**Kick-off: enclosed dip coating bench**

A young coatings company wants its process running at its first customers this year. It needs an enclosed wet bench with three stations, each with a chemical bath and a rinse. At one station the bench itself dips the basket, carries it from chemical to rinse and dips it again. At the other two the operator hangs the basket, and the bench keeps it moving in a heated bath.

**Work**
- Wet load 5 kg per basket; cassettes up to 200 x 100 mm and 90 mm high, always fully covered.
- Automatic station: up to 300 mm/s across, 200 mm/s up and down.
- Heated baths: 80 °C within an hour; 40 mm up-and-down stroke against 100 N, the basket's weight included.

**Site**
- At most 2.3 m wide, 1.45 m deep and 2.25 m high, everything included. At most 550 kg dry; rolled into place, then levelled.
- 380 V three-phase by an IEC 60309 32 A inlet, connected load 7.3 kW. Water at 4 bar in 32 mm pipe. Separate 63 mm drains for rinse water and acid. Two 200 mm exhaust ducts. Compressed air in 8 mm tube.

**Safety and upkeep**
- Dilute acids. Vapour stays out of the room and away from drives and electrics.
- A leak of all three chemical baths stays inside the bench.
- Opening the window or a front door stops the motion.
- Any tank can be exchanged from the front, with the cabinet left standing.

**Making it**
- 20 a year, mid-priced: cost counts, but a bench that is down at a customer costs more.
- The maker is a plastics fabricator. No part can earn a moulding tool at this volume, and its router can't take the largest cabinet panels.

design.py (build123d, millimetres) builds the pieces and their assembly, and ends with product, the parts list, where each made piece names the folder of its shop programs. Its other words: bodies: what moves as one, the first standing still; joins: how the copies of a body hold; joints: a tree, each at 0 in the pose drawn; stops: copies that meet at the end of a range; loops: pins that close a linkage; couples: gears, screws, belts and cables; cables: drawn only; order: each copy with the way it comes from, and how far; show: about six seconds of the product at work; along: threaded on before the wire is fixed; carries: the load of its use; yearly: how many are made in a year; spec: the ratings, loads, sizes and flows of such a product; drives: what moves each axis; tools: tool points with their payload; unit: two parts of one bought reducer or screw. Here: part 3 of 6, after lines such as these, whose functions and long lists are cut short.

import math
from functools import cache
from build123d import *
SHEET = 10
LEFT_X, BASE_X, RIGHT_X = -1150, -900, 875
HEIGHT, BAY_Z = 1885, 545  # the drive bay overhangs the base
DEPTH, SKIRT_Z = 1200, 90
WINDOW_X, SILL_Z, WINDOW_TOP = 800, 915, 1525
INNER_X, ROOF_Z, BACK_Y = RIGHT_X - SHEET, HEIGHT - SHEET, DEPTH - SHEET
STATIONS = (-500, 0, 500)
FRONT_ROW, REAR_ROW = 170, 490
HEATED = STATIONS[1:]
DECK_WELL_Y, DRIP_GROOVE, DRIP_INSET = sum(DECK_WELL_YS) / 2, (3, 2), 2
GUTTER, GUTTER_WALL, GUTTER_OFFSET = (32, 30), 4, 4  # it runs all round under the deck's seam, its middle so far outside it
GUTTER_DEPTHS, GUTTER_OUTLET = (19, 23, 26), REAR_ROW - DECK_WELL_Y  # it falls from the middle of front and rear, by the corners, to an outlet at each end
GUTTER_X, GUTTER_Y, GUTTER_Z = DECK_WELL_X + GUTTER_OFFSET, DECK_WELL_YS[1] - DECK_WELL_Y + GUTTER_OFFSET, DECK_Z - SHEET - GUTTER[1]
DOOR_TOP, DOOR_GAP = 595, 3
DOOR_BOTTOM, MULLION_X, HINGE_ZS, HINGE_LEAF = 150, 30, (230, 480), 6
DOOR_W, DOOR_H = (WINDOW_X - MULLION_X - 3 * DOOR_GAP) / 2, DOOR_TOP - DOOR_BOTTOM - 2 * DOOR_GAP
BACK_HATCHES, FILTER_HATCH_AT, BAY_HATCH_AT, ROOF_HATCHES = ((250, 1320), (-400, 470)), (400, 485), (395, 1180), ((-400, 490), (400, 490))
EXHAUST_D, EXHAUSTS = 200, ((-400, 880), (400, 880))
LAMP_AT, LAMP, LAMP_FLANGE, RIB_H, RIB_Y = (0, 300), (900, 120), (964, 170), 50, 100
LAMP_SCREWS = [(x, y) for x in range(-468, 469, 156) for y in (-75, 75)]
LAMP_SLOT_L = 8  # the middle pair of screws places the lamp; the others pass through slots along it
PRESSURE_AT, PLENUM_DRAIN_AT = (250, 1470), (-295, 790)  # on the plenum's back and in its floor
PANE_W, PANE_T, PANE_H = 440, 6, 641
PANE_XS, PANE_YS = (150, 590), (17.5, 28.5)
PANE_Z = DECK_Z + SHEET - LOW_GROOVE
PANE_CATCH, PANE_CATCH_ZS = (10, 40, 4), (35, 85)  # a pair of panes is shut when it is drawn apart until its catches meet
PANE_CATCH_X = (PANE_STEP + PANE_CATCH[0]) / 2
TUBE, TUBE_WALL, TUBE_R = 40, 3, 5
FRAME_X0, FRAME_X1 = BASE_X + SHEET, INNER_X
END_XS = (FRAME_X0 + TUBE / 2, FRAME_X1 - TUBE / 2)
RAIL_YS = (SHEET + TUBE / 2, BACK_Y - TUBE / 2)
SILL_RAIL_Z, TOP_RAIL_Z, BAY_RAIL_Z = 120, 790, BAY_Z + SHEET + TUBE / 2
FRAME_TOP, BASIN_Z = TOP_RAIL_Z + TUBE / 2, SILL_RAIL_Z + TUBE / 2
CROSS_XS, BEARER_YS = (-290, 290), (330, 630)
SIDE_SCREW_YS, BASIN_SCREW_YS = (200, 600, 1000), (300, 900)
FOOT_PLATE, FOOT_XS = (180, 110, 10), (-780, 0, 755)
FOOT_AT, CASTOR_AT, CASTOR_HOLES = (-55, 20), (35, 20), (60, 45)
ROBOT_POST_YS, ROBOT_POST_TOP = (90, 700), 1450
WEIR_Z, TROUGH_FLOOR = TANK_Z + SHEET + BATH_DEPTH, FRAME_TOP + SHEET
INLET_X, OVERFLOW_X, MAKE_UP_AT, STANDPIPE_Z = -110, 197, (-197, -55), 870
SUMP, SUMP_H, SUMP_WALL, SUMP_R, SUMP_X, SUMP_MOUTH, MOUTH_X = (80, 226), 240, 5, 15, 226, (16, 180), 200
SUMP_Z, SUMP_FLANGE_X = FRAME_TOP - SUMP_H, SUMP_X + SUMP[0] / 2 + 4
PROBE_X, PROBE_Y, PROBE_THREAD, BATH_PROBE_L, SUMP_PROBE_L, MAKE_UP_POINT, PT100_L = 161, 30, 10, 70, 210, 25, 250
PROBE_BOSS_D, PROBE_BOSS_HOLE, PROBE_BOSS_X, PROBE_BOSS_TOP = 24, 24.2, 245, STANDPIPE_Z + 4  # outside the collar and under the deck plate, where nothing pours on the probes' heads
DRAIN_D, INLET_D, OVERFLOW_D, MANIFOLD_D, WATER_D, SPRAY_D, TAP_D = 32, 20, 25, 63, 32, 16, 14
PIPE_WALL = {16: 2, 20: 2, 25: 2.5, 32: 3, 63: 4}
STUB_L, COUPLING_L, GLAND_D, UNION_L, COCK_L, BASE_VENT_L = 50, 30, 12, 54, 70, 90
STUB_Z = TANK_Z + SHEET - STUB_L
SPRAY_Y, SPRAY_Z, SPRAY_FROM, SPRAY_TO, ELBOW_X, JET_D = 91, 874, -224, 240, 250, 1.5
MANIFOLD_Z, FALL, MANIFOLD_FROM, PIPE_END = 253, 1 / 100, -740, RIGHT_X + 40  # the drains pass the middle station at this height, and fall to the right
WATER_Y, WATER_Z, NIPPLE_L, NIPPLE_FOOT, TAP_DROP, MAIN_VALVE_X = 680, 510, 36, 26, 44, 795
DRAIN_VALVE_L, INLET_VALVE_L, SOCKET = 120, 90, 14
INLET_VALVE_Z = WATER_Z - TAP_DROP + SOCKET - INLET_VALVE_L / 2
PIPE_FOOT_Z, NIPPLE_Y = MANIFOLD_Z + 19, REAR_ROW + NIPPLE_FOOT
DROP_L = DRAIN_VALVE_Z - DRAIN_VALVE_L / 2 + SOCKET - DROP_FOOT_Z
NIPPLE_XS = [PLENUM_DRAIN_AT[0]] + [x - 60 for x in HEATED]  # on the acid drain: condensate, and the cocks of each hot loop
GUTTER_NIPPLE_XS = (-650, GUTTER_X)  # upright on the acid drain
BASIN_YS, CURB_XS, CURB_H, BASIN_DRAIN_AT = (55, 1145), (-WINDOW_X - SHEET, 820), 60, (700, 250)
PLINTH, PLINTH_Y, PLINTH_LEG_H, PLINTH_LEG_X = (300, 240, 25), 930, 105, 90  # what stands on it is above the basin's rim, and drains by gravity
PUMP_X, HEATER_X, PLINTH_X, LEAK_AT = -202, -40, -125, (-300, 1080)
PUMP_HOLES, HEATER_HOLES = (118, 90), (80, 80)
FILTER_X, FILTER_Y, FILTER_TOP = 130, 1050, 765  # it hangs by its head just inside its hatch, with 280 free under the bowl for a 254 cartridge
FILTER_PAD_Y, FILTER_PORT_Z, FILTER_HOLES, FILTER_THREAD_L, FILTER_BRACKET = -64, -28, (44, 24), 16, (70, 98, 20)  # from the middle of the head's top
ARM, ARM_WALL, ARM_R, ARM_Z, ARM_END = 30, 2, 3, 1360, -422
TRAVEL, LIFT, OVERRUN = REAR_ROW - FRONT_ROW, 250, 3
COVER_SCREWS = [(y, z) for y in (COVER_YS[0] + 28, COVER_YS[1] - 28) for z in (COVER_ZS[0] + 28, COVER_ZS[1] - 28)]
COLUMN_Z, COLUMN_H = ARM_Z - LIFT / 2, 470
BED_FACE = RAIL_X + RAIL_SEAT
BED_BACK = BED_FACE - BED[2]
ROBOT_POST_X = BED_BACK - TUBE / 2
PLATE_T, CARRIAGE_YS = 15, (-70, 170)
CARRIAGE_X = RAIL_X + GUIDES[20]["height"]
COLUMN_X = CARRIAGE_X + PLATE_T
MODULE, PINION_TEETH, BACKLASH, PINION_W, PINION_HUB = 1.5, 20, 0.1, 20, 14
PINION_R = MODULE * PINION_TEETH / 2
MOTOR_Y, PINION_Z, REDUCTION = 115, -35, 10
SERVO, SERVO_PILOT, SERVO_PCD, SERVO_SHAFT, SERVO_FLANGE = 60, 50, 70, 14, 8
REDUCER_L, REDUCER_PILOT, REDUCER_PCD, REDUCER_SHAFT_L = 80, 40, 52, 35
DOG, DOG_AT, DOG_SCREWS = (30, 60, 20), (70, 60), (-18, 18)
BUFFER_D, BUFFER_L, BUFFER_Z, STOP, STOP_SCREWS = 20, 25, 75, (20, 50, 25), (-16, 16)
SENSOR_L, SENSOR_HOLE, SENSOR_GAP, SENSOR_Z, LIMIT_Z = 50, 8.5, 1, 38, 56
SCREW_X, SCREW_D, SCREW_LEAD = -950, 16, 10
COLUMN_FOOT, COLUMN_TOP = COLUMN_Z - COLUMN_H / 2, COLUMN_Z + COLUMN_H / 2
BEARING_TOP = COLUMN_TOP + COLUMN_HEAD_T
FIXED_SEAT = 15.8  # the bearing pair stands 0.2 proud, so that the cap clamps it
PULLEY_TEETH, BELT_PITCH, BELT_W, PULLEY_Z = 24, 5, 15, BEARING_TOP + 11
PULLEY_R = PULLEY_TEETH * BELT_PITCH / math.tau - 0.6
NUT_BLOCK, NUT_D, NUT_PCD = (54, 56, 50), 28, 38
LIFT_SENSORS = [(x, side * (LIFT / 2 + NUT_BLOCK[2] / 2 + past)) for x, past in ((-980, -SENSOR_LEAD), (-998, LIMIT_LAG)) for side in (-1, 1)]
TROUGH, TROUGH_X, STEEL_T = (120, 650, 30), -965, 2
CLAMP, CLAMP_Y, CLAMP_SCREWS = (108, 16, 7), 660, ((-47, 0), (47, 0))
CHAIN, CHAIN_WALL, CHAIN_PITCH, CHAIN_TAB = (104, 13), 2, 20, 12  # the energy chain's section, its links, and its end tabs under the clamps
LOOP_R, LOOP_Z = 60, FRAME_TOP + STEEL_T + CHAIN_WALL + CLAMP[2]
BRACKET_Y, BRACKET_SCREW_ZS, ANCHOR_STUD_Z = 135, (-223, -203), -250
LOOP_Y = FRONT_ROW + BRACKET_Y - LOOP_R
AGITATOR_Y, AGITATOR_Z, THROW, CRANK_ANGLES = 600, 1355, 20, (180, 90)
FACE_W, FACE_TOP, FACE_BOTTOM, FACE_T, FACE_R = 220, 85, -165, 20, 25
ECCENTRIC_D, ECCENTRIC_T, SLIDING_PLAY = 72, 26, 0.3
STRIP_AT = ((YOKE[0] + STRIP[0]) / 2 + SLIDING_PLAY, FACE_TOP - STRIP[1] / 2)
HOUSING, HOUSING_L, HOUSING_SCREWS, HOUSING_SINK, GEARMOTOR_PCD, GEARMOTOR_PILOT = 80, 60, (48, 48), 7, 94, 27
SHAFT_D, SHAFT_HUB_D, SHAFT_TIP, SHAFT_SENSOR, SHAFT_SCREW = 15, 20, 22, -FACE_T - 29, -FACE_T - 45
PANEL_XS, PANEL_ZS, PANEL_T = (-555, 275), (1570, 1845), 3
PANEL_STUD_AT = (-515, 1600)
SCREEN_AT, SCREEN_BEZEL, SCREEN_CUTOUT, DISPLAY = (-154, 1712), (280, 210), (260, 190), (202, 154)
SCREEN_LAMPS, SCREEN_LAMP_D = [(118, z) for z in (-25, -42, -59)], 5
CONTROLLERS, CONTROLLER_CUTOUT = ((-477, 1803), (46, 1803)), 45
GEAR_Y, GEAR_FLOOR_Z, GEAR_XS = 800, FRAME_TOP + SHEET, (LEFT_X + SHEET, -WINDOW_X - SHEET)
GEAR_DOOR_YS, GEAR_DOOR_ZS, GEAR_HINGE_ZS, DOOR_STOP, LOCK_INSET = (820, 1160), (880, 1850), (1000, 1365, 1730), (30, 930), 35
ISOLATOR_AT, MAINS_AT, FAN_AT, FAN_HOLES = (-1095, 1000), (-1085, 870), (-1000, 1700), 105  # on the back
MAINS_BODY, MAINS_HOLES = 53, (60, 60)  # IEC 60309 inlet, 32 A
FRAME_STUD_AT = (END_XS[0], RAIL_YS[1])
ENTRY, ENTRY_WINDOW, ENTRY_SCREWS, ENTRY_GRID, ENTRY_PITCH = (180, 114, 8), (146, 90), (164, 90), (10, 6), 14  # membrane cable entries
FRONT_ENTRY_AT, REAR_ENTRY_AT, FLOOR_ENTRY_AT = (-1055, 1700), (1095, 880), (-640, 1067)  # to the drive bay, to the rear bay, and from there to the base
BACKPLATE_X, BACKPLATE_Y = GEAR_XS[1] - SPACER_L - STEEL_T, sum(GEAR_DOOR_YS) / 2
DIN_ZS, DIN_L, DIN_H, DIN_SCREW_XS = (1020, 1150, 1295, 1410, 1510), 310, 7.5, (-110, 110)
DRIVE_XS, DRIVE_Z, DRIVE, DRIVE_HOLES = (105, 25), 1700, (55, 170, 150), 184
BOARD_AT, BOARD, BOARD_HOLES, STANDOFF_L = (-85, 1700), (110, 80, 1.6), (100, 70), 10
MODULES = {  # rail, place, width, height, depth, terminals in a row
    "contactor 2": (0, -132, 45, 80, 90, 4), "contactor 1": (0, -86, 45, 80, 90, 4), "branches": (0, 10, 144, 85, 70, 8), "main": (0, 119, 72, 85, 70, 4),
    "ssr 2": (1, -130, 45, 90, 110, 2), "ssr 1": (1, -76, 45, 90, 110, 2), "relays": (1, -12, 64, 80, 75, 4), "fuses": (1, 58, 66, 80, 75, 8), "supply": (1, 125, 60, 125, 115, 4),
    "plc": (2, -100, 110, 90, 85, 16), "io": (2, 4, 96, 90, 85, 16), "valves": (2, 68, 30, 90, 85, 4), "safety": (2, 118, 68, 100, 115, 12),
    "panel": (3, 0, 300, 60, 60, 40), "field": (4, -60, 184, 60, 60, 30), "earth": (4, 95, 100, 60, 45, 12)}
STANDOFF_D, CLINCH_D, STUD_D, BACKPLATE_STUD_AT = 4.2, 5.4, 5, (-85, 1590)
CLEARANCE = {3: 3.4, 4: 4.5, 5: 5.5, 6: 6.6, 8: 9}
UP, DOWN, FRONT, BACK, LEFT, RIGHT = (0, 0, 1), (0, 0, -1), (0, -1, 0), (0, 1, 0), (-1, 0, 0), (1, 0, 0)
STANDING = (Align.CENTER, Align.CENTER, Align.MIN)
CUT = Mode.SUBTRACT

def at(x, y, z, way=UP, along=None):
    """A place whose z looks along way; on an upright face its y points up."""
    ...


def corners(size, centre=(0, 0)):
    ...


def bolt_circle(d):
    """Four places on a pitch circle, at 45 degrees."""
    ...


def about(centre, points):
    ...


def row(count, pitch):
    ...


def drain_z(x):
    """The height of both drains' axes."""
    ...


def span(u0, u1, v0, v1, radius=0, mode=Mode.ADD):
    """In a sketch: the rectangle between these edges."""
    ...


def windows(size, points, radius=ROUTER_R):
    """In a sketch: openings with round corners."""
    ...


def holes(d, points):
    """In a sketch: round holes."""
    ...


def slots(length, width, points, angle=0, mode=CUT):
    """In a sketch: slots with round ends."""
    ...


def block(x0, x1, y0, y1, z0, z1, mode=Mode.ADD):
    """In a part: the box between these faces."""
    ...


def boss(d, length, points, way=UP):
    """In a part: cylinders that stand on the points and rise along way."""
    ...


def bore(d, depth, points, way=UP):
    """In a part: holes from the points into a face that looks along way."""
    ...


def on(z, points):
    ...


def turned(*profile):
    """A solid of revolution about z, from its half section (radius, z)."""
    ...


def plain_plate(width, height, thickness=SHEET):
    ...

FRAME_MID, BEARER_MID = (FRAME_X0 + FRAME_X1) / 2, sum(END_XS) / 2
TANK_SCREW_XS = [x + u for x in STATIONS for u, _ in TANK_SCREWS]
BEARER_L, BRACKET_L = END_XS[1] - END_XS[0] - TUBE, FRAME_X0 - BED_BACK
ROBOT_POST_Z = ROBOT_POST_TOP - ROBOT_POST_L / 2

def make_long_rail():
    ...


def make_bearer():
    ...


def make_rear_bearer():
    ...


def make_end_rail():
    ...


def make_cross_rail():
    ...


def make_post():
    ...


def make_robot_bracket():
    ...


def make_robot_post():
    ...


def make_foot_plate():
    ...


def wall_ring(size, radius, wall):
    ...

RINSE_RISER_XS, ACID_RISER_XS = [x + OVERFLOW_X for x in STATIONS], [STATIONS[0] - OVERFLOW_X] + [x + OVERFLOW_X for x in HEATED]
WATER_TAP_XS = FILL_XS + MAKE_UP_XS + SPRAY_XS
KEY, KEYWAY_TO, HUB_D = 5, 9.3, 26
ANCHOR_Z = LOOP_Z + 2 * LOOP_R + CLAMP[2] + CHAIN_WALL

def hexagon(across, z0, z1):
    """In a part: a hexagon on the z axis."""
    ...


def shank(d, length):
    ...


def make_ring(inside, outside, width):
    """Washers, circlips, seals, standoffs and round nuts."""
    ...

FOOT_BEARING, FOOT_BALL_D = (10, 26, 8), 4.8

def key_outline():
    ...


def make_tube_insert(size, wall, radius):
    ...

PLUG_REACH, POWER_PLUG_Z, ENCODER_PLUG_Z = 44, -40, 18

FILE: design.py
def make_servo(length):
    """60 mm servo flange; power and encoder sockets on its +y side."""
    with BuildPart() as part:
        with BuildSketch():
            RectangleRounded(SERVO, SERVO, 3)
            holes(CLEARANCE[5], bolt_circle(SERVO_PCD))
        extrude(amount=-SERVO_FLANGE)
        with BuildSketch(Plane.XY.offset(-SERVO_FLANGE)):
            Rectangle(SERVO, SERVO)
            windows((22, 22), corners((SERVO, SERVO)), 6)
        extrude(amount=SERVO_FLANGE + 2 * ENCODER_PLUG_Z - length)
        boss(SERVO - 4, length - SERVO_FLANGE, [(0, 0, -length)])
        boss(SERVO_PILOT - 0.03, 3, [(0, 0, 0)])
        for z, half in ((POWER_PLUG_Z, 12), (ENCODER_PLUG_Z - length, 9)):
            block(-half, half, 20, PLUG_REACH, z - 9, z + 9)
        bore(SERVO_SHAFT + 0.1, 63, [(0, 0, 3)])
    return part.part


SERVO_FLAT = SERVO_SHAFT / 2 - 0.5


def make_servo_rotor():
    with BuildPart() as part:
        boss(SERVO_SHAFT, 89.9, [(0, 0, -59.9)])
        block(SERVO_FLAT, SERVO_SHAFT, -5, 5, 8, 30, CUT)
    return part.part


COLLAR_SCREW = (-12, 5, 12 - REDUCER_L)


def make_reducer():
    """Output face on z = 0; the motor's flange sits on the far end."""
    with BuildPart() as part:
        boss(SERVO, REDUCER_L, [(0, 0, -REDUCER_L)])
        with BuildSketch(Plane.XY.offset(-REDUCER_L)):
            RectangleRounded(SERVO + 2, SERVO + 2, 3)
        extrude(amount=28)
        boss(REDUCER_PILOT - 0.03, 3, [(0, 0, 0)])
        bore(SERVO_PILOT, 3.5, [(0, 0, -REDUCER_L)], DOWN)
        bore(44, 20, [(0, 0, -REDUCER_L)], DOWN)
        bore(10, SERVO / 2, [(COLLAR_SCREW[0], SERVO / 2 + 1, COLLAR_SCREW[2])], BACK)
        bore(24, REDUCER_L, [(0, 0, -4)])
        bore(SERVO_SHAFT + 0.1, 8, [(0, 0, 3)])
        bore(5, 14, on(0, bolt_circle(REDUCER_PCD)))
        bore(5, 15, on(-REDUCER_L, bolt_circle(SERVO_PCD)), DOWN)
    return part.part


def make_reducer_input():
    """A slit collar takes the motor's shaft."""
    x, y, z = COLLAR_SCREW
    with BuildPart() as part:
        add(turned((SERVO_SHAFT / 2, z - 7), (18, z - 7), (18, z + 7), (11.95, z + 7), (11.95, -45), (0, -45), (0, -48), (SERVO_SHAFT / 2, -48)))
        block(-18, 0, -0.75, 0.75, z - 7, z + 7, CUT)
        bore(9, 15, [COLLAR_SCREW], FRONT)
        bore(CLEARANCE[5], y, [COLLAR_SCREW], BACK)
        bore(5, 20, [(x, 0, z)], BACK)
    return part.part


def make_reducer_output():
    with BuildPart() as part:
        add(turned((0, -44.9), (11.95, -44.9), (11.95, -4.05), (SERVO_SHAFT / 2, -4.05), (SERVO_SHAFT / 2, REDUCER_SHAFT_L), (0, REDUCER_SHAFT_L)))
        extrude(key_outline(), KEY, mode=CUT)
    return part.part


FOOT_BEARING_Z, FIXED_BEARING_Z, LOCK_NUT_H = COLUMN_FOOT - (PLATE_T + FOOT_BEARING[2]) / 2, BEARING_TOP - FIXED_SEAT, 9
CAP_Z = FIXED_BEARING_Z + 16


def make_ball_screw():
    """Drawn from the top of the column's head."""
    foot, shoulder, top, r = FOOT_BEARING_Z - BEARING_TOP, FIXED_BEARING_Z - BEARING_TOP, PULLEY_Z - BEARING_TOP + 20, SCREW_D / 2
    with BuildPart() as part:
        add(turned((0, foot - 4), (5, foot - 4), (5, foot - 1.1), (4.8, foot - 1.1), (4.8, foot), (5, foot), (5, foot + 8), (r - 0.6, foot + 8), (r, foot + 9),
                   (r, shoulder), (6, shoulder), (6, LOCK_NUT_H + 2), (5, LOCK_NUT_H + 2), (5, top), (0, top)))
        block(4.5, 6, -4, 4, top - 18, top, CUT)
    return part.part


def make_ball_nut():
    with BuildPart() as part:
        with BuildSketch():
            Circle(24)
            Rectangle(40, 48, mode=Mode.INTERSECT)
            holes(CLEARANCE[5], bolt_circle(NUT_PCD) + [(0, -NUT_PCD / 2), (0, NUT_PCD / 2)])
        extrude(amount=-10)
        boss(NUT_D - 0.03, 47, [(0, 0, 0)])
        bore(SCREW_D + 0.08, 57, [(0, 0, 47)])
    return part.part


def make_lock_nut():
    with BuildPart() as part:
        hexagon(19, 2, LOCK_NUT_H)
        boss(16.8, 2, [(0, 0, 0)])
        bore(12, LOCK_NUT_H, [(0, 0, LOCK_NUT_H)])
    return part.part


def make_pulley(shaft, flanged):
    """The motor's pulley has no flanges: the belt slides onto it last."""
    with BuildPart() as part:
        with BuildSketch():
            Circle(PULLEY_R)
            with PolarLocations(PULLEY_R - 0.6, PULLEY_TEETH, start_angle=180 / PULLEY_TEETH):
                Circle(1.55, mode=CUT)
        extrude(amount=20)
        if flanged:
            boss(2 * PULLEY_R + 6, 1.5, [(0, 0, 0), (0, 0, 18.5)])
        bore(shaft, 20, [(0, 0, 20)])
        bore(4, PULLEY_R, [(PULLEY_R, 0, 10)], RIGHT)
    return part.part


def make_belt():
    with BuildPart() as part:
        with BuildSketch():
            SlotCenterToCenter(MOTOR_Y, 2 * PULLEY_R + 3.6, rotation=90)
            SlotCenterToCenter(MOTOR_Y, 2 * PULLEY_R, rotation=90, mode=CUT)
        extrude(amount=BELT_W)
    return part.part


def make_buffer():
    return turned(*shank(6, 12), (BUFFER_D / 2, 0), (BUFFER_D / 2, BUFFER_L - 4), (BUFFER_D / 2 - 3, BUFFER_L), (0, BUFFER_L))


def make_sensor(length=SENSOR_L):
    """M8 x 1 barrel, its sensing face on z = 0."""
    return turned((0, -length), (3, -length), (3, 6 - length), (4, 6 - length), (4, 0), (0, 0))


def chain_tab(y, z):
    """In a part: an end tab, which the screws of a cable clamp hold."""
    block(-CLAMP[0] / 2, CLAMP[0] / 2, y - CHAIN_TAB, y + CHAIN_TAB, z, z + CHAIN_WALL)
    bore(CLEARANCE[4], CHAIN_WALL, on(z + CHAIN_WALL, about((0, y), CLAMP_SCREWS)))


def make_chain_run():
    half, end, floor = CHAIN[0] / 2 + 1, CLAMP_Y - LOOP_Y, -CLAMP[2] - CHAIN_WALL
    with BuildPart() as part:
        block(-half - 3, half + 3, 0, end - CHAIN_TAB, floor, -floor)
        block(-half, half, 0, end, floor + CHAIN_WALL, -floor, CUT)
        with Locations(*[(0, y, 0) for y in range(CHAIN_PITCH, end - 2 * CHAIN_TAB, CHAIN_PITCH)]):
            Box(2 * half, CHAIN_PITCH / 2, -2 * floor, mode=CUT)
        chain_tab(end, floor)
    return part.part


def make_chain_bend():
    (width, height), top, end = CHAIN, 2 * LOOP_R, LOOP_R - CHAIN_TAB
    with BuildPart() as part:
        for half, depth, mode in ((width / 2, height / 2, Mode.ADD), (width / 2 - 3, height / 2 - CHAIN_WALL, CUT)):
            with BuildSketch(Plane.YZ):
                with Locations((0, LOOP_R)):
                    Circle(LOOP_R + depth)
                    Circle(LOOP_R - depth, mode=CUT)
                span(0, top, -height, top + height, mode=CUT)
                span(0, end, top - depth, top + depth)
            extrude(amount=half, both=True, mode=mode)
        with BuildSketch(Plane.YZ), Locations((0, LOOP_R)), PolarLocations(LOOP_R, 9, 100, 180):
            Rectangle(2 * height, CHAIN_PITCH / 2)
        extrude(amount=width / 2 - 3, both=True, mode=CUT)
        block(-width / 2, width / 2, end - CHAIN_TAB, end, top + height / 2, top + CLAMP[2] + CHAIN_WALL)
        chain_tab(LOOP_R, top + CLAMP[2])
    return part.part


GEARHEAD_L, GEARMOTOR_L = 51, 128


def make_gearmotor():
    with BuildPart() as part:
        with BuildSketch():
            RectangleRounded(HOUSING, HOUSING, 6)
            holes(CLEARANCE[5], bolt_circle(GEARMOTOR_PCD))
        extrude(amount=-GEARHEAD_L)
        add(turned((0, -GEARMOTOR_L), (35, -GEARMOTOR_L), (39, 5 - GEARMOTOR_L), (39, -GEARHEAD_L), (0, -GEARHEAD_L)))
        boss(GEARMOTOR_PILOT - 0.03, 2.5, [(0, 0, 0)])
        bore(10.1, 32.5, [(0, 0, 2.5)])
    return part.part


def make_gearmotor_shaft():
    with BuildPart() as part:
        boss(10, 61.9, [(0, 0, -29.9)])
        block(4.5, 6, -4, 4, 7, 32, CUT)
    return part.part


# ======== Bought fittings of the cabinet and the wet side

def make_levelling_foot():
    return turned((0, 0), (35, 0), (35, 8), (14, 20), (14, 32), (8, 32), (8, 130), (0, 130))


def make_castor():
    with BuildPart() as part:
        with BuildSketch():
            RectangleRounded(80, 65, 6)
            holes(CLEARANCE[8], corners(CASTOR_HOLES))
        extrude(amount=-4)
        boss(50, 14, [(0, 0, -18)])
        for side in (-1, 1):
            block(side * 17, side * 21, -16, 30, -62, -18)
        boss(62, 32, [(-16, 20, -54)], RIGHT)  # it trails by 20, and swings past the levelling foot's raised pad
        boss(10, 42, [(-21, 20, -54)], RIGHT)
    return part.part


def make_fixed_leaf():
    """The pin stands on the z axis, the cabinet lies toward +y."""
    with BuildPart() as part:
        block(-28, -HINGE_LEAF, 0, HINGE_LEAF, -30, 30)
        for z in (-30, 10.1):
            boss(11, 19.9, [(0, 0, z)])
            block(-HINGE_LEAF, 0, 0, 5, z, z + 19.9)
        Cylinder(2.5, 60)
    return part.part


def make_door_leaf():
    with BuildPart() as part:
        block(HINGE_LEAF, 28, 0, HINGE_LEAF, -30, 30)
        Cylinder(5.5, 20)
        block(0, HINGE_LEAF, 0, 5, -10, 10)
        Cylinder(2.55, 20, mode=CUT)
    return part.part


def make_door_catch():
    with BuildPart() as part:
        block(-18, 18, 0, 18, 0, 14)
        block(-18, 18, 3, 18, -22, 0)
    return part.part


def make_door_strike():
    with BuildPart() as part:
        block(-15, 15, 0, 3, -21, -6)
    return part.part


LOCK_REACH, LOCK_SQUARE, TONGUE_T = 42, 7, 3


def make_lock_body():
    return turned((5.05, -2 * SHEET + 0.1), (11, -2 * SHEET + 0.1), (11, 0), (14, 0), (14, 3), (13, 4), (8.05, 4), (8.05, 0), (5.05, 0))


def make_lock_plug():
    """A key turns the square at its outer end; the inner one carries the tongue."""
    half, end = LOCK_SQUARE / 2, 0.2 - 2 * SHEET - TONGUE_T
    with BuildPart() as part:
        add(turned((0, -2 * SHEET), (5, -2 * SHEET), (5, 0.05), (8, 0.05), (8, 1), (0, 1)))
        block(-half, half, -half, half, end, 4)
        bore(4, 12, [(0, 0, end)], DOWN)
    return part.part


def make_lock_tongue():
    """Locked as drawn, toward +x."""
    with BuildPart() as part:
        with BuildSketch(Plane.XY.offset(-2 * SHEET)):
            span(-10, LOCK_REACH, -10, 10, 8)
            Rectangle(LOCK_SQUARE, LOCK_SQUARE, mode=CUT)
        extrude(amount=-TONGUE_T)
    return part.part


DAMPER_Z, DAMPER_ANGLE, DAMPER_H = 35, 45, 135  # 54 of the spigot is free for the duct's socket


def make_damper_collar():
    r = EXHAUST_D / 2
    with BuildPart() as part:
        boss(EXHAUST_D, SHEET + DAMPER_H, [(0, 0, -SHEET)])
        boss(EXHAUST_D + 24, 5, [(0, 0, 0)])
        boss(26, 2 * r + 16, [(-r - 8, 0, DAMPER_Z)], RIGHT)
        block(r - 12, r + 16, -46, -34, DAMPER_Z - 10, DAMPER_Z - 4)
        block(r - 3, r + 16, 4, 10, DAMPER_Z + 34, DAMPER_Z + 46)
        bore(EXHAUST_D - 10, SHEET + DAMPER_H, [(0, 0, DAMPER_H)])
        bore(12.1, 2 * r + 16, [(r + 8, 0, DAMPER_Z)], RIGHT)
    return part.part


def make_damper_blade():
    """Shut as drawn, with its shaft on the x axis."""
    r = EXHAUST_D / 2
    with BuildPart() as part:
        Cylinder(r - 6, 4)
        boss(12, 2 * r + 24, [(-r - 8, 0, 0)], RIGHT)
        block(r + 8.1, r + 16, -55, 8, -4, 4)
    return part.part


def valve_port(d):
    """Where the pilot tube enters, from the valve's centre."""
    return 0, -2 * d - 5, 1.25 * d + 8


def make_valve(d, length):
    """Diaphragm valve with fusion sockets on the z axis and its air actuator toward -y."""
    with BuildPart() as part:
        Cylinder(d / 2 + 5, length)
        boss(d + 20, 16, [(0, 0, -length / 2), (0, 0, length / 2 - 16)])
        block(-0.9 * d, 0.9 * d, -d - 5, 0, -0.9 * d, 0.9 * d)
        boss(2.5 * d, 2 * d, [(0, -d - 5, 0)], FRONT)
        boss(0.5 * d, 6, [(0, -3 * d - 5, 0)], FRONT)
        boss(9, 12, [valve_port(d)], DOWN)
        Cylinder(d / 2 - PIPE_WALL[d], length, mode=CUT)
        bore(d, SOCKET, [(0, 0, length / 2)])
        bore(d, SOCKET, [(0, 0, -length / 2)], DOWN)
    return part.part


def hose_end(hose, drop=0):
    """Half the section of a compression nut that begins so far below z = 0, from the bore outward."""
    r = hose / 2
    return [(u, v - drop) for u, v in ((r - 2, -COUPLING_L), (r + 5, -COUPLING_L), (r + 7, 2 - COUPLING_L), (r + 7, -12), (r + 4, -12), (r + 4, -6))]


def make_coupling(d, hose):
    """Its fusion socket takes a pipe that ends on z = 0."""
    return turned(*hose_end(hose), (d / 2 + 4, -4), (d / 2 + 4, SOCKET), (d / 2, SOCKET), (d / 2, 0), (hose / 2 - 2, 0))


def lever(reach, z):
    """In a part: a ball valve's stem and lever, toward -y."""
    boss(12, 10, [(0, 4 - reach, z)], FRONT)
    block(-6, 6, -reach - 14, -reach - 6, z - 30, z + 12)


def make_hand_valve(d, hose):
    """A ball valve between two unions; its fusion socket takes a pipe that ends on z = 0."""
    r = d / 2
    with BuildPart() as part:
        add(turned(*hose_end(hose, COCK_L), (r + 10, -COCK_L), (r + 10, 14 - COCK_L), (r + 7, 14 - COCK_L), (r + 7, -14), (r + 10, -14), (r + 10, 0), (r + 4, 0),
                   (r + 4, SOCKET), (r, SOCKET), (r, 0), (hose / 2 - 2, 0)))
        lever(r + 7, -COCK_L / 2)
    return part.part


def make_basin_valve():
    """An angle ball valve, shut in use; the plant's waste hose goes on toward +x."""
    r, low = DRAIN_D / 2, -28
    with BuildPart() as part:
        boss(DRAIN_D + 14, SOCKET + 20 - low, [(0, 0, SOCKET)], DOWN)
        boss(DRAIN_D, 65, [(0, 0, low)], RIGHT)
        lever(r + 7, low)
        bore(DRAIN_D, SOCKET, [(0, 0, SOCKET)])
        bore(OVERFLOW_D, 13 - low, [(0, 0, 0)])
        bore(OVERFLOW_D - 1, 65, [(65, 0, low)], RIGHT)
    return part.part


def make_union():
    """Its upper socket takes a pipe that ends on z = 0."""
    r, low = OVERFLOW_D / 2, SOCKET - UNION_L
    return turned((r, low), (r + 4, low), (r + 4, low + 12), (r + 10, low + 12), (r + 10, 2), (r + 4, 2), (r + 4, SOCKET), (r, SOCKET), (r, 0),
                  (r - PIPE_WALL[OVERFLOW_D], 0), (r - PIPE_WALL[OVERFLOW_D], low + SOCKET), (r, low + SOCKET))


BELLOWS_SPIGOT, BELLOWS_RING, BELLOWS_FOLDS, FOLD_H = 35, 8, 7, 8


def make_bellows():
    r, wall, neck = DRAIN_D / 2, PIPE_WALL[DRAIN_D], BELLOWS_SPIGOT + BELLOWS_RING
    step = (DROP_L - 2 * neck) / (2 * BELLOWS_FOLDS)
    outside = [(r, 0), *[(r + FOLD_H * (k % 2), neck + k * step) for k in range(2 * BELLOWS_FOLDS + 1)], (r, DROP_L)]
    with BuildPart() as part:
        add(turned(*outside, *[(u - wall, v) for u, v in outside[::-1]]))
        with Locations((0, 0, BELLOWS_SPIGOT), (0, 0, DROP_L - neck)):
            add(make_ring(DRAIN_D - wall, DRAIN_D + 12, BELLOWS_RING))
    return part.part


def make_branch_saddle():
    """Under a pipe on the x axis."""
    with BuildPart() as part:
        boss(WATER_D + 8, 44, [(-22, 0, 0)], RIGHT)
        block(-22, 22, -WATER_D, WATER_D, -4, WATER_D, CUT)
        boss(INLET_D + 8, TAP_DROP - SOCKET - 10, [(0, 0, -8)], DOWN)
        boss(INLET_D, TAP_DROP - 8, [(0, 0, -8)], DOWN)
        bore(WATER_D, 44, [(22, 0, 0)], RIGHT)
        bore(TAP_D, TAP_DROP, [(0, 0, 0)])
    return part.part


HEADER_XS, HEADER_L = row(4, 18), 34


def make_hose_header():
    """Its fusion socket takes a pipe that ends on z = 0."""
    with BuildPart() as part:
        boss(INLET_D + 8, SOCKET, [(0, 0, 0)])
        block(-36, 36, -14, 14, -20, 0)
        boss(14, HEADER_L, [(x, 0, 0) for x in HEADER_XS], DOWN)
        bore(INLET_D, SOCKET, [(0, 0, SOCKET)])
        bore(16, 14, [(0, 0, 0)])
        block(-32, 32, -5, 5, -15, -5, CUT)
        bore(8, HEADER_L - 10, [(x, 0, -HEADER_L) for x in HEADER_XS], DOWN)
    return part.part


def make_check_valve():
    """Keeps a bath from running back into the water main."""
    return turned(*hose_end(16), (15, -4), (15, 0), (INLET_D / 2, 0), (INLET_D / 2, SOCKET), (6, SOCKET))


ELBOW_DROP, BRANCH_DROP, BRANCH_X = 35, 34, 10


def make_elbow():
    with BuildPart() as part:
        boss(22, 31, [(-22, 0, 0)], RIGHT)
        boss(14, ELBOW_DROP, [(0, 0, 0)], DOWN)
        bore(SPRAY_D, 22 - ELBOW_X + SPRAY_TO, [(-22, 0, 0)], LEFT)
        bore(10, 27, [(-22, 0, 0)], LEFT)
        bore(8, ELBOW_DROP, [(0, 0, -ELBOW_DROP)], DOWN)
    return part.part


def make_y_branch():
    with BuildPart() as part:
        boss(INLET_D, SOCKET, [(0, 0, 0)])
        block(-19, 19, -11, 11, -20, 0)
        boss(14, BRANCH_DROP, [(-BRANCH_X, 0, 0), (BRANCH_X, 0, 0)], DOWN)
        bore(15, SOCKET + 14, [(0, 0, SOCKET)])
        bore(8, BRANCH_DROP - 6, on(-BRANCH_DROP, [(-BRANCH_X, 0), (BRANCH_X, 0)]), DOWN)
    return part.part


def base_plate(pattern):
    """In a part: a 6 mm foot with four bolt holes."""
    with BuildSketch() as sketch:
        RectangleRounded(pattern[0] + 20, pattern[1] + 20, 8)
        holes(CLEARANCE[6], corners(pattern))
    extrude(sketch.sketch, 6)


PUMP_IN, PUMP_OUT, PUMP_COCK, PUMP_LEAD = (0, -130, 65), (0, -70, 145), (0, -115, 22), (0, 100, 65)
HEATER_IN, HEATER_OUT, HEATER_COCK, HEATER_LEAD = (0, -55, 50), (0, 0, 300), (0, -65, 20), (0, 60, 230)  # it fills from below, and gas leaves with the flow
FILTER_IN, FILTER_OUT, FILTER_COCK, FILTER_VENT = (-75, -45, FILTER_PORT_Z), (75, -45, FILTER_PORT_Z), (0, -35, -325), (48, -55, -9)

FILTER_FIXINGS = [(x, FILTER_PAD_Y, z) for x, z in corners(FILTER_HOLES, (0, FILTER_PORT_Z))]


def drain_cock(mouth):
    """In a part: a cock for a 10 mm hose."""
    x, y, z = mouth
    boss(14, 35, [mouth], BACK)
    block(x, x + 18, y + 8, y + 13, z - 3, z + 3)


def make_pump():
    with BuildPart() as part:
        base_plate(PUMP_HOLES)
        block(-30, 30, -35, 45, 6, 35)
        boss(90, 140, [PUMP_LEAD], FRONT)
        boss(104, 55, [(0, -40, PUMP_IN[2])], FRONT)
        boss(22, 40, [PUMP_IN], BACK)
        boss(22, 40, [PUMP_OUT], DOWN)
        drain_cock(PUMP_COCK)
        bore(14, 70, [PUMP_IN], FRONT)
        bore(14, 80, [PUMP_OUT])
    return part.part


def make_heater():
    with BuildPart() as part:
        base_plate(HEATER_HOLES)
        add(turned((0, 6), (36, 6), (36, 270), (30, 280), (11, 280), (11, HEATER_OUT[2]), (0, HEATER_OUT[2])))
        block(-25, 25, 20, HEATER_LEAD[1], HEATER_LEAD[2] - 30, HEATER_LEAD[2] + 30)
        boss(22, 30, [HEATER_IN], BACK)
        drain_cock(HEATER_COCK)
        bore(14, HEATER_OUT[2] - HEATER_IN[2] + 10, [HEATER_OUT])
        bore(14, 55, [HEATER_IN], FRONT)
    return part.part


def make_filter():
    """Drawn from the top of its head, which keeps inlet, outlet and vent. Drained, and its ring nut undone, the bowl drops off with the cartridge."""
    reach, neck = FILTER_OUT[0], -FILTER_OUT[1]
    with BuildPart() as part:
        add(turned((0, 0), (58, 0), (58, -55), (63, -55), (63, -85), (52, -85), (48, -300), (35, -315), (9, -315), (9, -335), (0, -335)))
        block(-FILTER_BRACKET[0] / 2, FILTER_BRACKET[0] / 2, FILTER_PAD_Y, 0, FILTER_PORT_Z - 22, FILTER_PORT_Z + 22)
        block(-reach - 13, reach + 13, -13, 13, FILTER_PORT_Z - 13, FILTER_PORT_Z + 13)
        boss(22, neck, [FILTER_IN, FILTER_OUT], BACK)
        drain_cock(FILTER_COCK)
        drain_cock(FILTER_VENT)
        bore(14, neck + 9, [FILTER_IN, FILTER_OUT], FRONT)
        bore(12, 2 * reach, [(reach, 0, FILTER_PORT_Z)], RIGHT)
        bore(6, FILTER_THREAD_L, FILTER_FIXINGS, FRONT)
    return part.part


PILOT_PORTS = [(x, -12, 62) for x in row(16, 11)]
PILOT_AIR, PILOT_LEAD = (-35, 32, 18), (35, 32, 18)


def make_pilot_island():
    """Sixteen solenoid valves on one air manifold."""
    with BuildPart() as part:
        base_plate(PUMP_HOLES)
        block(-90, 90, -32, 32, 6, 30)
        for x, _, _ in PILOT_PORTS:
            block(x - 5, x + 5, -28, 28, 30, 54)
        boss(8, 8, PILOT_PORTS, DOWN)
    return part.part


PROBE_HEAD_R, PROBE_HEAD_H = 8, 12
PROBE_HEAD = ((PROBE_THREAD / 2, -SHEET), (PROBE_THREAD / 2, 0), (PROBE_HEAD_R, 0), (PROBE_HEAD_R, PROBE_HEAD_H), (0, PROBE_HEAD_H))


def make_level_probe(length):
    return turned((0, -length), (4, 4 - length), (4, -SHEET), *PROBE_HEAD)


def make_temperature_probe():
    return turned((0, -PT100_L), (3, -PT100_L), (3, -SHEET), *PROBE_HEAD)


def make_leak_sensor():
    return turned((0, 0), (20, 0), (20, 12), (14, 18), (0, 18))


def make_pressure_switch():
    return turned((2, -SHEET), (6, -SHEET), (6, 0), (12, 0), (12, 10), (36, 10), (36, 45), (32, 50), (0, 50), (0, 20), (2, 20))


def make_air_inlet():
    with BuildPart() as part:
        add(turned((4, -SHEET), (8, -SHEET), (8, 0), (9.5, 0), (9.5, 14), (7, 17), (4, 17)))
        hexagon(20, 0, 5)
        bore(8, 5, [(0, 0, 5)])
    return part.part


MAINS_DEPTH = 30


def make_mains_inlet():
    """Five pins in a shroud."""
    with BuildPart() as part:
        with BuildSketch():
            RectangleRounded(75, 75, 6)
            holes(CLEARANCE[5], corners(MAINS_HOLES))
        extrude(amount=5)
        boss(MAINS_BODY - 1, MAINS_DEPTH, [(0, 0, 0)], DOWN)
        boss(63, 55, [(0, 0, 0)])
        bore(58, 45, [(0, 0, 55)])
        with Locations((0, 0, 10)), PolarLocations(15, 5, 54):
            Cylinder(3, 40, align=STANDING)
    return part.part


# ======== Bought electrics. Panel devices stand on z = 0, their bodies behind it

SMALL_BODY, LARGE_BODY, SCREEN_BODY, CONTROLLER_BODY = 32, 45, 40, 70


def make_small_button():
    return turned((0, -SMALL_BODY), (7.5, -SMALL_BODY), (7.5, -15), (8, -15), (8, 0), (10, 0), (10, 4), (7.5, 4), (7.5, 6), (6.5, 7), (0, 7))


def make_selector():
    with BuildPart() as part:
        add(make_small_button())
        block(-2.5, 2.5, -9, 9, 4, 16)
    return part.part


LARGE_NECK = ((0, -LARGE_BODY), (10.5, -LARGE_BODY), (10.5, -22), (11, -22), (11, 0))


def make_large_button():
    return turned(*LARGE_NECK, (14.5, 0), (14.5, 6), (12, 6), (12, 9), (9, 11), (0, 12))


def make_stop_button():
    return turned(*LARGE_NECK, (14.5, 0), (14.5, 8), (10, 8), (10, 14), (20, 14), (20, 21), (15, 25), (0, 27))


def make_isolator():
    with BuildPart() as part:
        add(turned(*LARGE_NECK, (25, 0), (25, 16), (0, 16)))
        block(-32, 32, -32, 32, 0, 6)
        block(-6, 6, -26, 26, 16, 32)
    return part.part


ISOLATOR_BLOCK = (60, 70, 60)


def make_isolator_block():
    with BuildPart() as part:
        Box(*ISOLATOR_BLOCK, align=STANDING)
        bore(22, LARGE_BODY - SHEET + 2, [(0, 0, 0)], DOWN)
    return part.part


def make_controller():
    """1/16 DIN case: a sunk readout over four keys."""
    with BuildPart() as part:
        block(-24, 24, -24, 24, 0, 6)
        with BuildSketch():
            RectangleRounded(CONTROLLER_CUTOUT - 0.4, CONTROLLER_CUTOUT - 0.4, 2)
        extrude(amount=-CONTROLLER_BODY)
        block(-19, 19, -8, 19, 5, 6, CUT)
        boss(6, 1, [(x, -16, 6) for x in row(4, 10)])
    return part.part


def make_readout():
    with BuildPart() as part:
        block(-19, 19, -8, 19, 5, 6)
    return part.part


def make_controller_clip():
    with BuildPart() as part:
        extrude(wall_ring((CONTROLLER_CUTOUT + 7.6, CONTROLLER_CUTOUT + 7.6), 6, 4), 10)
    return part.part


def make_touch_screen():
    with BuildPart() as part:
        with BuildSketch():
            RectangleRounded(*SCREEN_BEZEL, 5)
        extrude(amount=6)
        chamfer(part.faces().sort_by(Axis.Z)[-1].edges(), 2)
        with BuildSketch():
            RectangleRounded(SCREEN_CUTOUT[0] - 0.6, SCREEN_CUTOUT[1] - 0.6, 2)
        extrude(amount=-SCREEN_BODY)
        block(-DISPLAY[0] / 2, DISPLAY[0] / 2, -DISPLAY[1] / 2, DISPLAY[1] / 2, 2, 6, CUT)
        boss(SCREEN_LAMP_D, 1, on(6, SCREEN_LAMPS))
    return part.part


def make_display():
    return plain_plate(*DISPLAY, 2)


def make_screen_clip():
    with BuildPart() as part:
        extrude(wall_ring((SCREEN_CUTOUT[0] + 11.4, SCREEN_CUTOUT[1] + 11.4), 8, 6), 10)
    return part.part


LAMP_H = 45


def make_lamp():
    with BuildPart() as part:
        with BuildSketch():
            RectangleRounded(*LAMP_FLANGE, 8)
            holes(CLEARANCE[4], [(x, y) for x, y in LAMP_SCREWS if x == 0])
            slots(LAMP_SLOT_L, CLEARANCE[4], [(x, y) for x, y in LAMP_SCREWS if x != 0])
        extrude(amount=4)
        Box(LAMP[0] + 10, LAMP[1] + 10, LAMP_H, align=STANDING)
        block(6 - LAMP[0] / 2, LAMP[0] / 2 - 6, 6 - LAMP[1] / 2, LAMP[1] / 2 - 6, -SHEET, 0)
    return part.part


def make_fan():
    with BuildPart() as part:
        with BuildSketch():
            RectangleRounded(120, 120, 6)
            holes(114, [(0, 0)])
            holes(4, corners((FAN_HOLES, FAN_HOLES)))
            Circle(24)
            with PolarLocations(40, 7):
                Rectangle(38, 14)
        extrude(amount=25)
    return part.part


ENTRY_XS, ENTRY_YS = (row(count, ENTRY_PITCH) for count in ENTRY_GRID)


def make_cable_entry():
    with BuildPart() as part:
        with BuildSketch():
            RectangleRounded(*ENTRY[:2], 6)
            holes(10, [(x, y) for x in ENTRY_XS for y in ENTRY_YS])
            holes(CLEARANCE[5], corners(ENTRY_SCREWS))
        extrude(amount=ENTRY[2])
    return part.part


def make_din_rail():  # EN 60715, 35 x 7.5
    half = [(13.5, 0), (13.5, DIN_H - 1), (17.5, DIN_H - 1), (17.5, DIN_H), (12.5, DIN_H), (12.5, 1)]
    with BuildPart() as part:
        with BuildSketch(Plane.YZ):
            Polygon(*half, *[(-u, v) for u, v in half[::-1]], align=None)
        extrude(amount=DIN_L / 2, both=True)
        bore(CLEARANCE[4], 1, [(x, 0, 1) for x in DIN_SCREW_XS])
    return part.part


def module_terminals(name, side):
    """The upper (1) or lower (-1) row of a rail module's terminals."""
    width, height, depth, ways = MODULES[name][2:]
    return [(x, side * (height / 2 - 8), depth - 15) for x in row(ways, (width - 4) / ways)]


def make_module(name):  # its foot snaps over the EN 60715 rail
    width, height, depth, _ = MODULES[name][2:]
    half = [(17.5, DIN_H), (17.5, DIN_H - 1), (17, DIN_H - 1), (17.6, 4), (19, 4), (19, DIN_H), (height / 2, DIN_H),
            (height / 2, depth - 15), (height / 2 - 16, depth - 15), (height / 2 - 16, depth)]
    with BuildPart() as part:
        with BuildSketch(Plane.YZ):
            Polygon(*half, *[(-u, v) for u, v in half[::-1]], align=None)
        extrude(amount=width / 2, both=True)
        bore(4, 2, module_terminals(name, 1) + module_terminals(name, -1))
    return part.part


DRIVE_SOCKETS = {"supply": (-10, 55), "motor": (-10, -55), "torque off": (-10, 0), "encoder": (14, -55), "control": (14, 0), "signals": (14, 55)}


def make_servo_drive():
    width, height, depth = DRIVE
    with BuildPart() as part:
        with BuildSketch():
            RectangleRounded(width, DRIVE_HOLES + 14, 3)
            holes(CLEARANCE[4], [(0, -DRIVE_HOLES / 2), (0, DRIVE_HOLES / 2)])
        extrude(amount=4)
        Box(width, height, depth - 10, align=STANDING)
        for z in range(16, 110, 12):
            block(-width / 2, 14 - width / 2, -height / 2, height / 2, z, z + 8, CUT)
        for x, y in DRIVE_SOCKETS.values():
            block(x - 7, x + 7, y - 16, y + 16, depth - 10, depth)
    return part.part


# ======== Places

def each(piece, places):
    return [place * piece for place in places]


def fronting(y, points, way=FRONT):
    """Places on an upright face across the cabinet, from (x, z)."""
    return [at(x, y, z, way) for x, z in points]


def siding(x, points, way=RIGHT, origin=(0, 0)):
    """Places on an upright face from front to rear, from (y, z)."""
    return [at(x, y, z, way) for y, z in about(origin, points)]


def level(z, points, way=UP, origin=(0, 0)):
    return [at(x, y, z, way) for x, y in about(origin, points)]


def within(parents, places):
    return [parent * place for parent in parents for place in places]


FOOT_PLATES = [at(x, y, SKIRT_Z, UP, along) for y, along in ((SHEET + FOOT_PLATE[1] / 2, RIGHT), (BACK_Y - FOOT_PLATE[1] / 2, LEFT)) for x in FOOT_XS]
RINSE_TANKS = [at(x, FRONT_ROW, 0) for x in STATIONS]
BATH_TANKS = [at(x, REAR_ROW, 0, UP, LEFT) for x in STATIONS]
TANKS = RINSE_TANKS + BATH_TANKS
WASHER, COVER_WASHER = (6.4, 17, 3), (5.3, 15, 2)
ON_WASHER = [Pos(0, 0, WASHER[2])]
BASIN_FIXINGS = level(BASIN_Z + SHEET, [(x, y) for x in END_XS for y in BASIN_SCREW_YS])
TANK_FIXINGS = level(FRAME_TOP + SHEET, [(x, BEARER_YS[0]) for x in TANK_SCREW_XS])
SIDE_FIXINGS = siding(RIGHT_X, [(y, z) for y in SIDE_SCREW_YS for z in (SILL_RAIL_Z, TOP_RAIL_Z)]) + siding(BASE_X, [(y, SILL_RAIL_Z) for y in SIDE_SCREW_YS], LEFT)
TROUGH_FIXINGS = level(FRAME_TOP + STEEL_T, [(TROUGH_X, y) for y in ROBOT_POST_YS])
RIVET_NUTS = within(BASIN_FIXINGS + TANK_FIXINGS + SIDE_FIXINGS, [Pos(0, 0, -SHEET)]) + within(TROUGH_FIXINGS, [Pos(0, 0, -STEEL_T)])
DRAINS = [(x, y) for y in (FRONT_ROW, REAR_ROW) for x in STATIONS]
RISERS = [(x, FRONT_ROW) for x in RINSE_RISER_XS] + [(x, REAR_ROW) for x in ACID_RISER_XS]
WATER_TAPS = [(x, WATER_Y) for x in WATER_TAP_XS]
VALVE_END, MAIN_VALVE = INLET_VALVE_Z - INLET_VALVE_L / 2, at(MAIN_VALVE_X, WATER_Y, WATER_Z, LEFT, UP)
FLOOR_INLETS, SUMP_OUTLETS = within(TANKS, [Pos(INLET_X, 0, STUB_Z)]), level(SUMP_Z - STUB_L, [(x - SUMP_X, REAR_ROW) for x in HEATED])
HIGH_STUBS = within(TANKS[4:], [Pos(*MAKE_UP_AT, TROUGH_FLOOR - STUB_L)]) + level(TROUGH_FLOOR - STUB_L, [PLENUM_DRAIN_AT])  # make-up water, and condensate
DRAIN_WAY = (1, 0, -FALL)
DRAIN_HEADS = [at(MANIFOLD_FROM, y, drain_z(MANIFOLD_FROM), DRAIN_WAY, (FALL, 0, 1)) for y in (FRONT_ROW, REAR_ROW)]
NIPPLES = fronting(NIPPLE_Y, [(x, drain_z(x)) for x in NIPPLE_XS], BACK) + [at(x, REAR_ROW, drain_z(x) + NIPPLE_FOOT) for x in GUTTER_NIPPLE_XS]
NIPPLE_ENDS = within(NIPPLES, [at(0, 0, NIPPLE_L, DOWN)])
END_GUTTERS = [at(side * GUTTER_X, DECK_WELL_Y, GUTTER_Z, UP, (0, side, 0)) for side in (-1, 1)]
GUTTER_STUBS = within(END_GUTTERS, [Pos(GUTTER_OUTLET, 0, GUTTER[1] - GUTTER_DEPTHS[2] - STUB_L)])
FILTERS = level(FILTER_TOP, [(x + FILTER_X, FILTER_Y) for x in HEATED])
FILTER_WASHERS = within(FILTERS, [at(x, y - FILTER_BRACKET[2], z, FRONT) for x, y, z in FILTER_FIXINGS])
BASIN_DRAIN = at(*BASIN_DRAIN_AT, BASIN_Z + SHEET - STUB_L)
PROBE_SEATS = [BATH_TANKS[0] * Pos(PROBE_X, 0, WEIR_Z + SHEET), *within(BATH_TANKS[1:], [Pos(PROBE_BOSS_X, 0, PROBE_BOSS_TOP)])]  # between each bath's two probes
SPRAY_ROWS = [(x, FRONT_ROW + side * SPRAY_Y, side) for x in STATIONS for side in (-1, 1)]
SPRAY_AIM = math.radians(35)
PILOT_AT = (STATIONS[0] + PUMP_X, PLINTH_Y)
HATCHES = fronting(DEPTH, BACK_HATCHES, BACK) + level(HEIGHT, ROOF_HATCHES)
FILTER_HATCH_PLACE, BAY_HATCH_PLACE = at(FILTER_HATCH_AT[0], DEPTH, FILTER_HATCH_AT[1], BACK), at(LEFT_X, *BAY_HATCH_AT, LEFT)
PANES = [at(x, y + PANE_T / 2, PANE_Z, FRONT) for y in PANE_YS for x in PANE_XS]
PANE_CATCHES = [pane * Pos(side * PANE_CATCH_X, z, lift) for pane, z, (side, lift) in zip(PANES, PANE_CATCH_ZS * 2, [(1, -PANE_CATCH[2])] * 2 + [(-1, PANE_T)] * 2)]
DOORS = [(-WINDOW_X + DOOR_GAP / 2, 1), (-MULLION_X - DOOR_GAP / 2, -1), (MULLION_X + DOOR_GAP / 2, 1), (WINDOW_X - DOOR_GAP / 2, -1)]  # hinge line, and the way to the free edge
GEAR_HINGE_AT, GEAR_DOOR_Z = (LEFT_X - HINGE_LEAF, GEAR_DOOR_YS[1] - DOOR_GAP / 2), sum(GEAR_DOOR_ZS) / 2
HINGES = [at(x, -HINGE_LEAF, z, (0, 0, side), (side, 0, 0)) for x, side in DOORS for z in HINGE_ZS] + [at(*GEAR_HINGE_AT, z, UP, FRONT) for z in GEAR_HINGE_ZS]
LOCK = at(LEFT_X, GEAR_DOOR_YS[0] + DOOR_GAP + LOCK_INSET, GEAR_DOOR_Z, LEFT)
CATCHES = [at(x + side * (DOOR_W - 25), SHEET, DOOR_TOP) for x, side in DOORS]

COLUMN, ON_BED, ON_ARM, SCREW_AXIS = (FRONT_ROW, COLUMN_Z), (0, COLUMN_Z), (FRONT_ROW, ARM_Z), (SCREW_X, FRONT_ROW)
PINION_AXIS = (FRONT_ROW + MOTOR_Y, COLUMN_Z + PINION_Z)
REDUCER = at(COLUMN_X, *PINION_AXIS, LEFT)
PINION = REDUCER * Rot(0, 0, math.degrees(-TRAVEL / 2 / PINION_R) % (360 / PINION_TEETH))
PINION_SEAT = COLUMN_X - BED_FACE - 2 - PINION_W - PINION_HUB
TRAVEL_MOTOR = at(COLUMN_X + REDUCER_L, *PINION_AXIS, LEFT, UP)
LIFT_MOTOR = at(SCREW_X, FRONT_ROW + MOTOR_Y, BEARING_TOP)
DOG_X = CARRIAGE_X - DOG[2]
COLUMN_SENSORS = about((0, COLUMN_Z), LIFT_SENSORS)
LIFT_SENSOR_Y = FRONT_ROW - NUT_BLOCK[1] / 2 - SENSOR_GAP
CLAMPS = [at(TROUGH_X, CLAMP_Y, LOOP_Z - CLAMP[2]), at(TROUGH_X, FRONT_ROW + BRACKET_Y, ANCHOR_Z - CHAIN_WALL, DOWN)]
HEAD_X, COVER_MIDDLE_X, COVER_FIXINGS = STATIONS[0], SHEET - WINDOW_X, siding(-WINDOW_X - SHEET, COVER_SCREWS, LEFT)

AGITATORS = [at(x, AGITATOR_Y, AGITATOR_Z, FRONT) for x in HEATED]
CRANKS = [place * Rot(0, 0, angle) for place, angle in zip(AGITATORS, CRANK_ANGLES)]
RISES = [THROW * math.sin(math.radians(angle)) for angle in CRANK_ANGLES]
YOKES = [place * Pos(0, rise, SLIDING_PLAY) for place, rise in zip(AGITATORS, RISES)]
STRIPS = [at(side * STRIP_AT[0], STRIP_AT[1], 0, UP, (side, 0, 0)) for side in (-1, 1)]
GEARMOTOR_Z = -FACE_T - HOUSING_L
SHAFT_SENSOR_Y = -SHAFT_HUB_D / 2 - SENSOR_GAP
SWITCHGEAR, BOARD_Z = at(BACKPLATE_X, BACKPLATE_Y, 0, LEFT), STANDOFF_L - STEEL_T
ENTRIES = [at(FRONT_ENTRY_AT[0], GEAR_Y, FRONT_ENTRY_AT[1], BACK, UP), at(GEAR_XS[1], *REAR_ENTRY_AT, LEFT), at(*FLOOR_ENTRY_AT, TROUGH_FLOOR)]


def on_backplate(z, points, way=UP):
    """Places so far before the backplate's face."""
    return within([SWITCHGEAR], level(z, points, way))


def on_rail(*names):
    return on_backplate(0, [(MODULES[name][1], DIN_ZS[MODULES[name][0]]) for name in names])


STUDS = [at(COLUMN_X, FRONT_ROW + BRACKET_Y, COLUMN_Z + ANCHOR_STUD_Z, RIGHT), *on_backplate(-STEEL_T, [BACKPLATE_STUD_AT]),
         *fronting(-PANEL_T, [PANEL_STUD_AT], BACK), at(*FRAME_STUD_AT, FRAME_TOP)]  # column, backplate, panel and frame
LUGS = [stud * Pos(0, 0, rise) for stud, rise in zip(STUDS, (STEEL_T, STEEL_T, PANEL_T, 1))]

if __name__ == "__main__":
    assembly = Compound(children=[
        # Frame
        *each(make_long_rail(), [*[at(FRAME_MID, y, SILL_RAIL_Z) for y in RAIL_YS], at(FRAME_MID, RAIL_YS[1], TOP_RAIL_Z)]),  # Long rail
        *each(make_end_rail(), [at(END_XS[0], DEPTH / 2, SILL_RAIL_Z, UP, FRONT), *[at(END_XS[1], DEPTH / 2, z, UP, BACK) for z in (SILL_RAIL_Z, TOP_RAIL_Z)]]),  # End rail
        *each(make_cross_rail(), [at(x, DEPTH / 2, z, UP, BACK) for x, z in [*[(x, SILL_RAIL_Z) for x in CROSS_XS], (END_XS[0], BAY_RAIL_Z), (END_XS[0], TOP_RAIL_Z)]]),  # Cross rail
        *each(make_post(), [at(x, y, (SILL_RAIL_Z + TOP_RAIL_Z) / 2, way, UP) for y, way in zip(RAIL_YS, (FRONT, BACK)) for x in (END_XS[0], 0, END_XS[1])]),  # Post
        at(FRAME_MID, RAIL_YS[0], TOP_RAIL_Z) * make_long_rail(),  # Front rail-1
        at(BEARER_MID, BEARER_YS[0], TOP_RAIL_Z) * make_bearer(),  # Bearer-1
        at(BEARER_MID, BEARER_YS[1], TOP_RAIL_Z) * make_rear_bearer(),  # Rear bearer-1
        *each(make_robot_bracket(), [at(BED_BACK + BRACKET_L / 2, y, z) for z in (BAY_RAIL_Z, TOP_RAIL_Z) for y in ROBOT_POST_YS]),  # Robot bracket
        *each(make_robot_post(), [at(ROBOT_POST_X, y, ROBOT_POST_Z, LEFT, UP) for y in ROBOT_POST_YS]),  # Robot post
        *each(make_tube_insert(TUBE, TUBE_WALL, TUBE_R), siding(FRAME_X0, [(y, TOP_RAIL_Z) for y in RAIL_YS], LEFT) + level(ROBOT_POST_TOP, [(ROBOT_POST_X, y) for y in ROBOT_POST_YS])),  # Tube cap
        *each(make_foot_plate(), FOOT_PLATES),  # Foot plate
        *each(make_levelling_foot(), within(FOOT_PLATES, [Pos(*FOOT_AT, -SKIRT_Z)])),  # Levelling foot
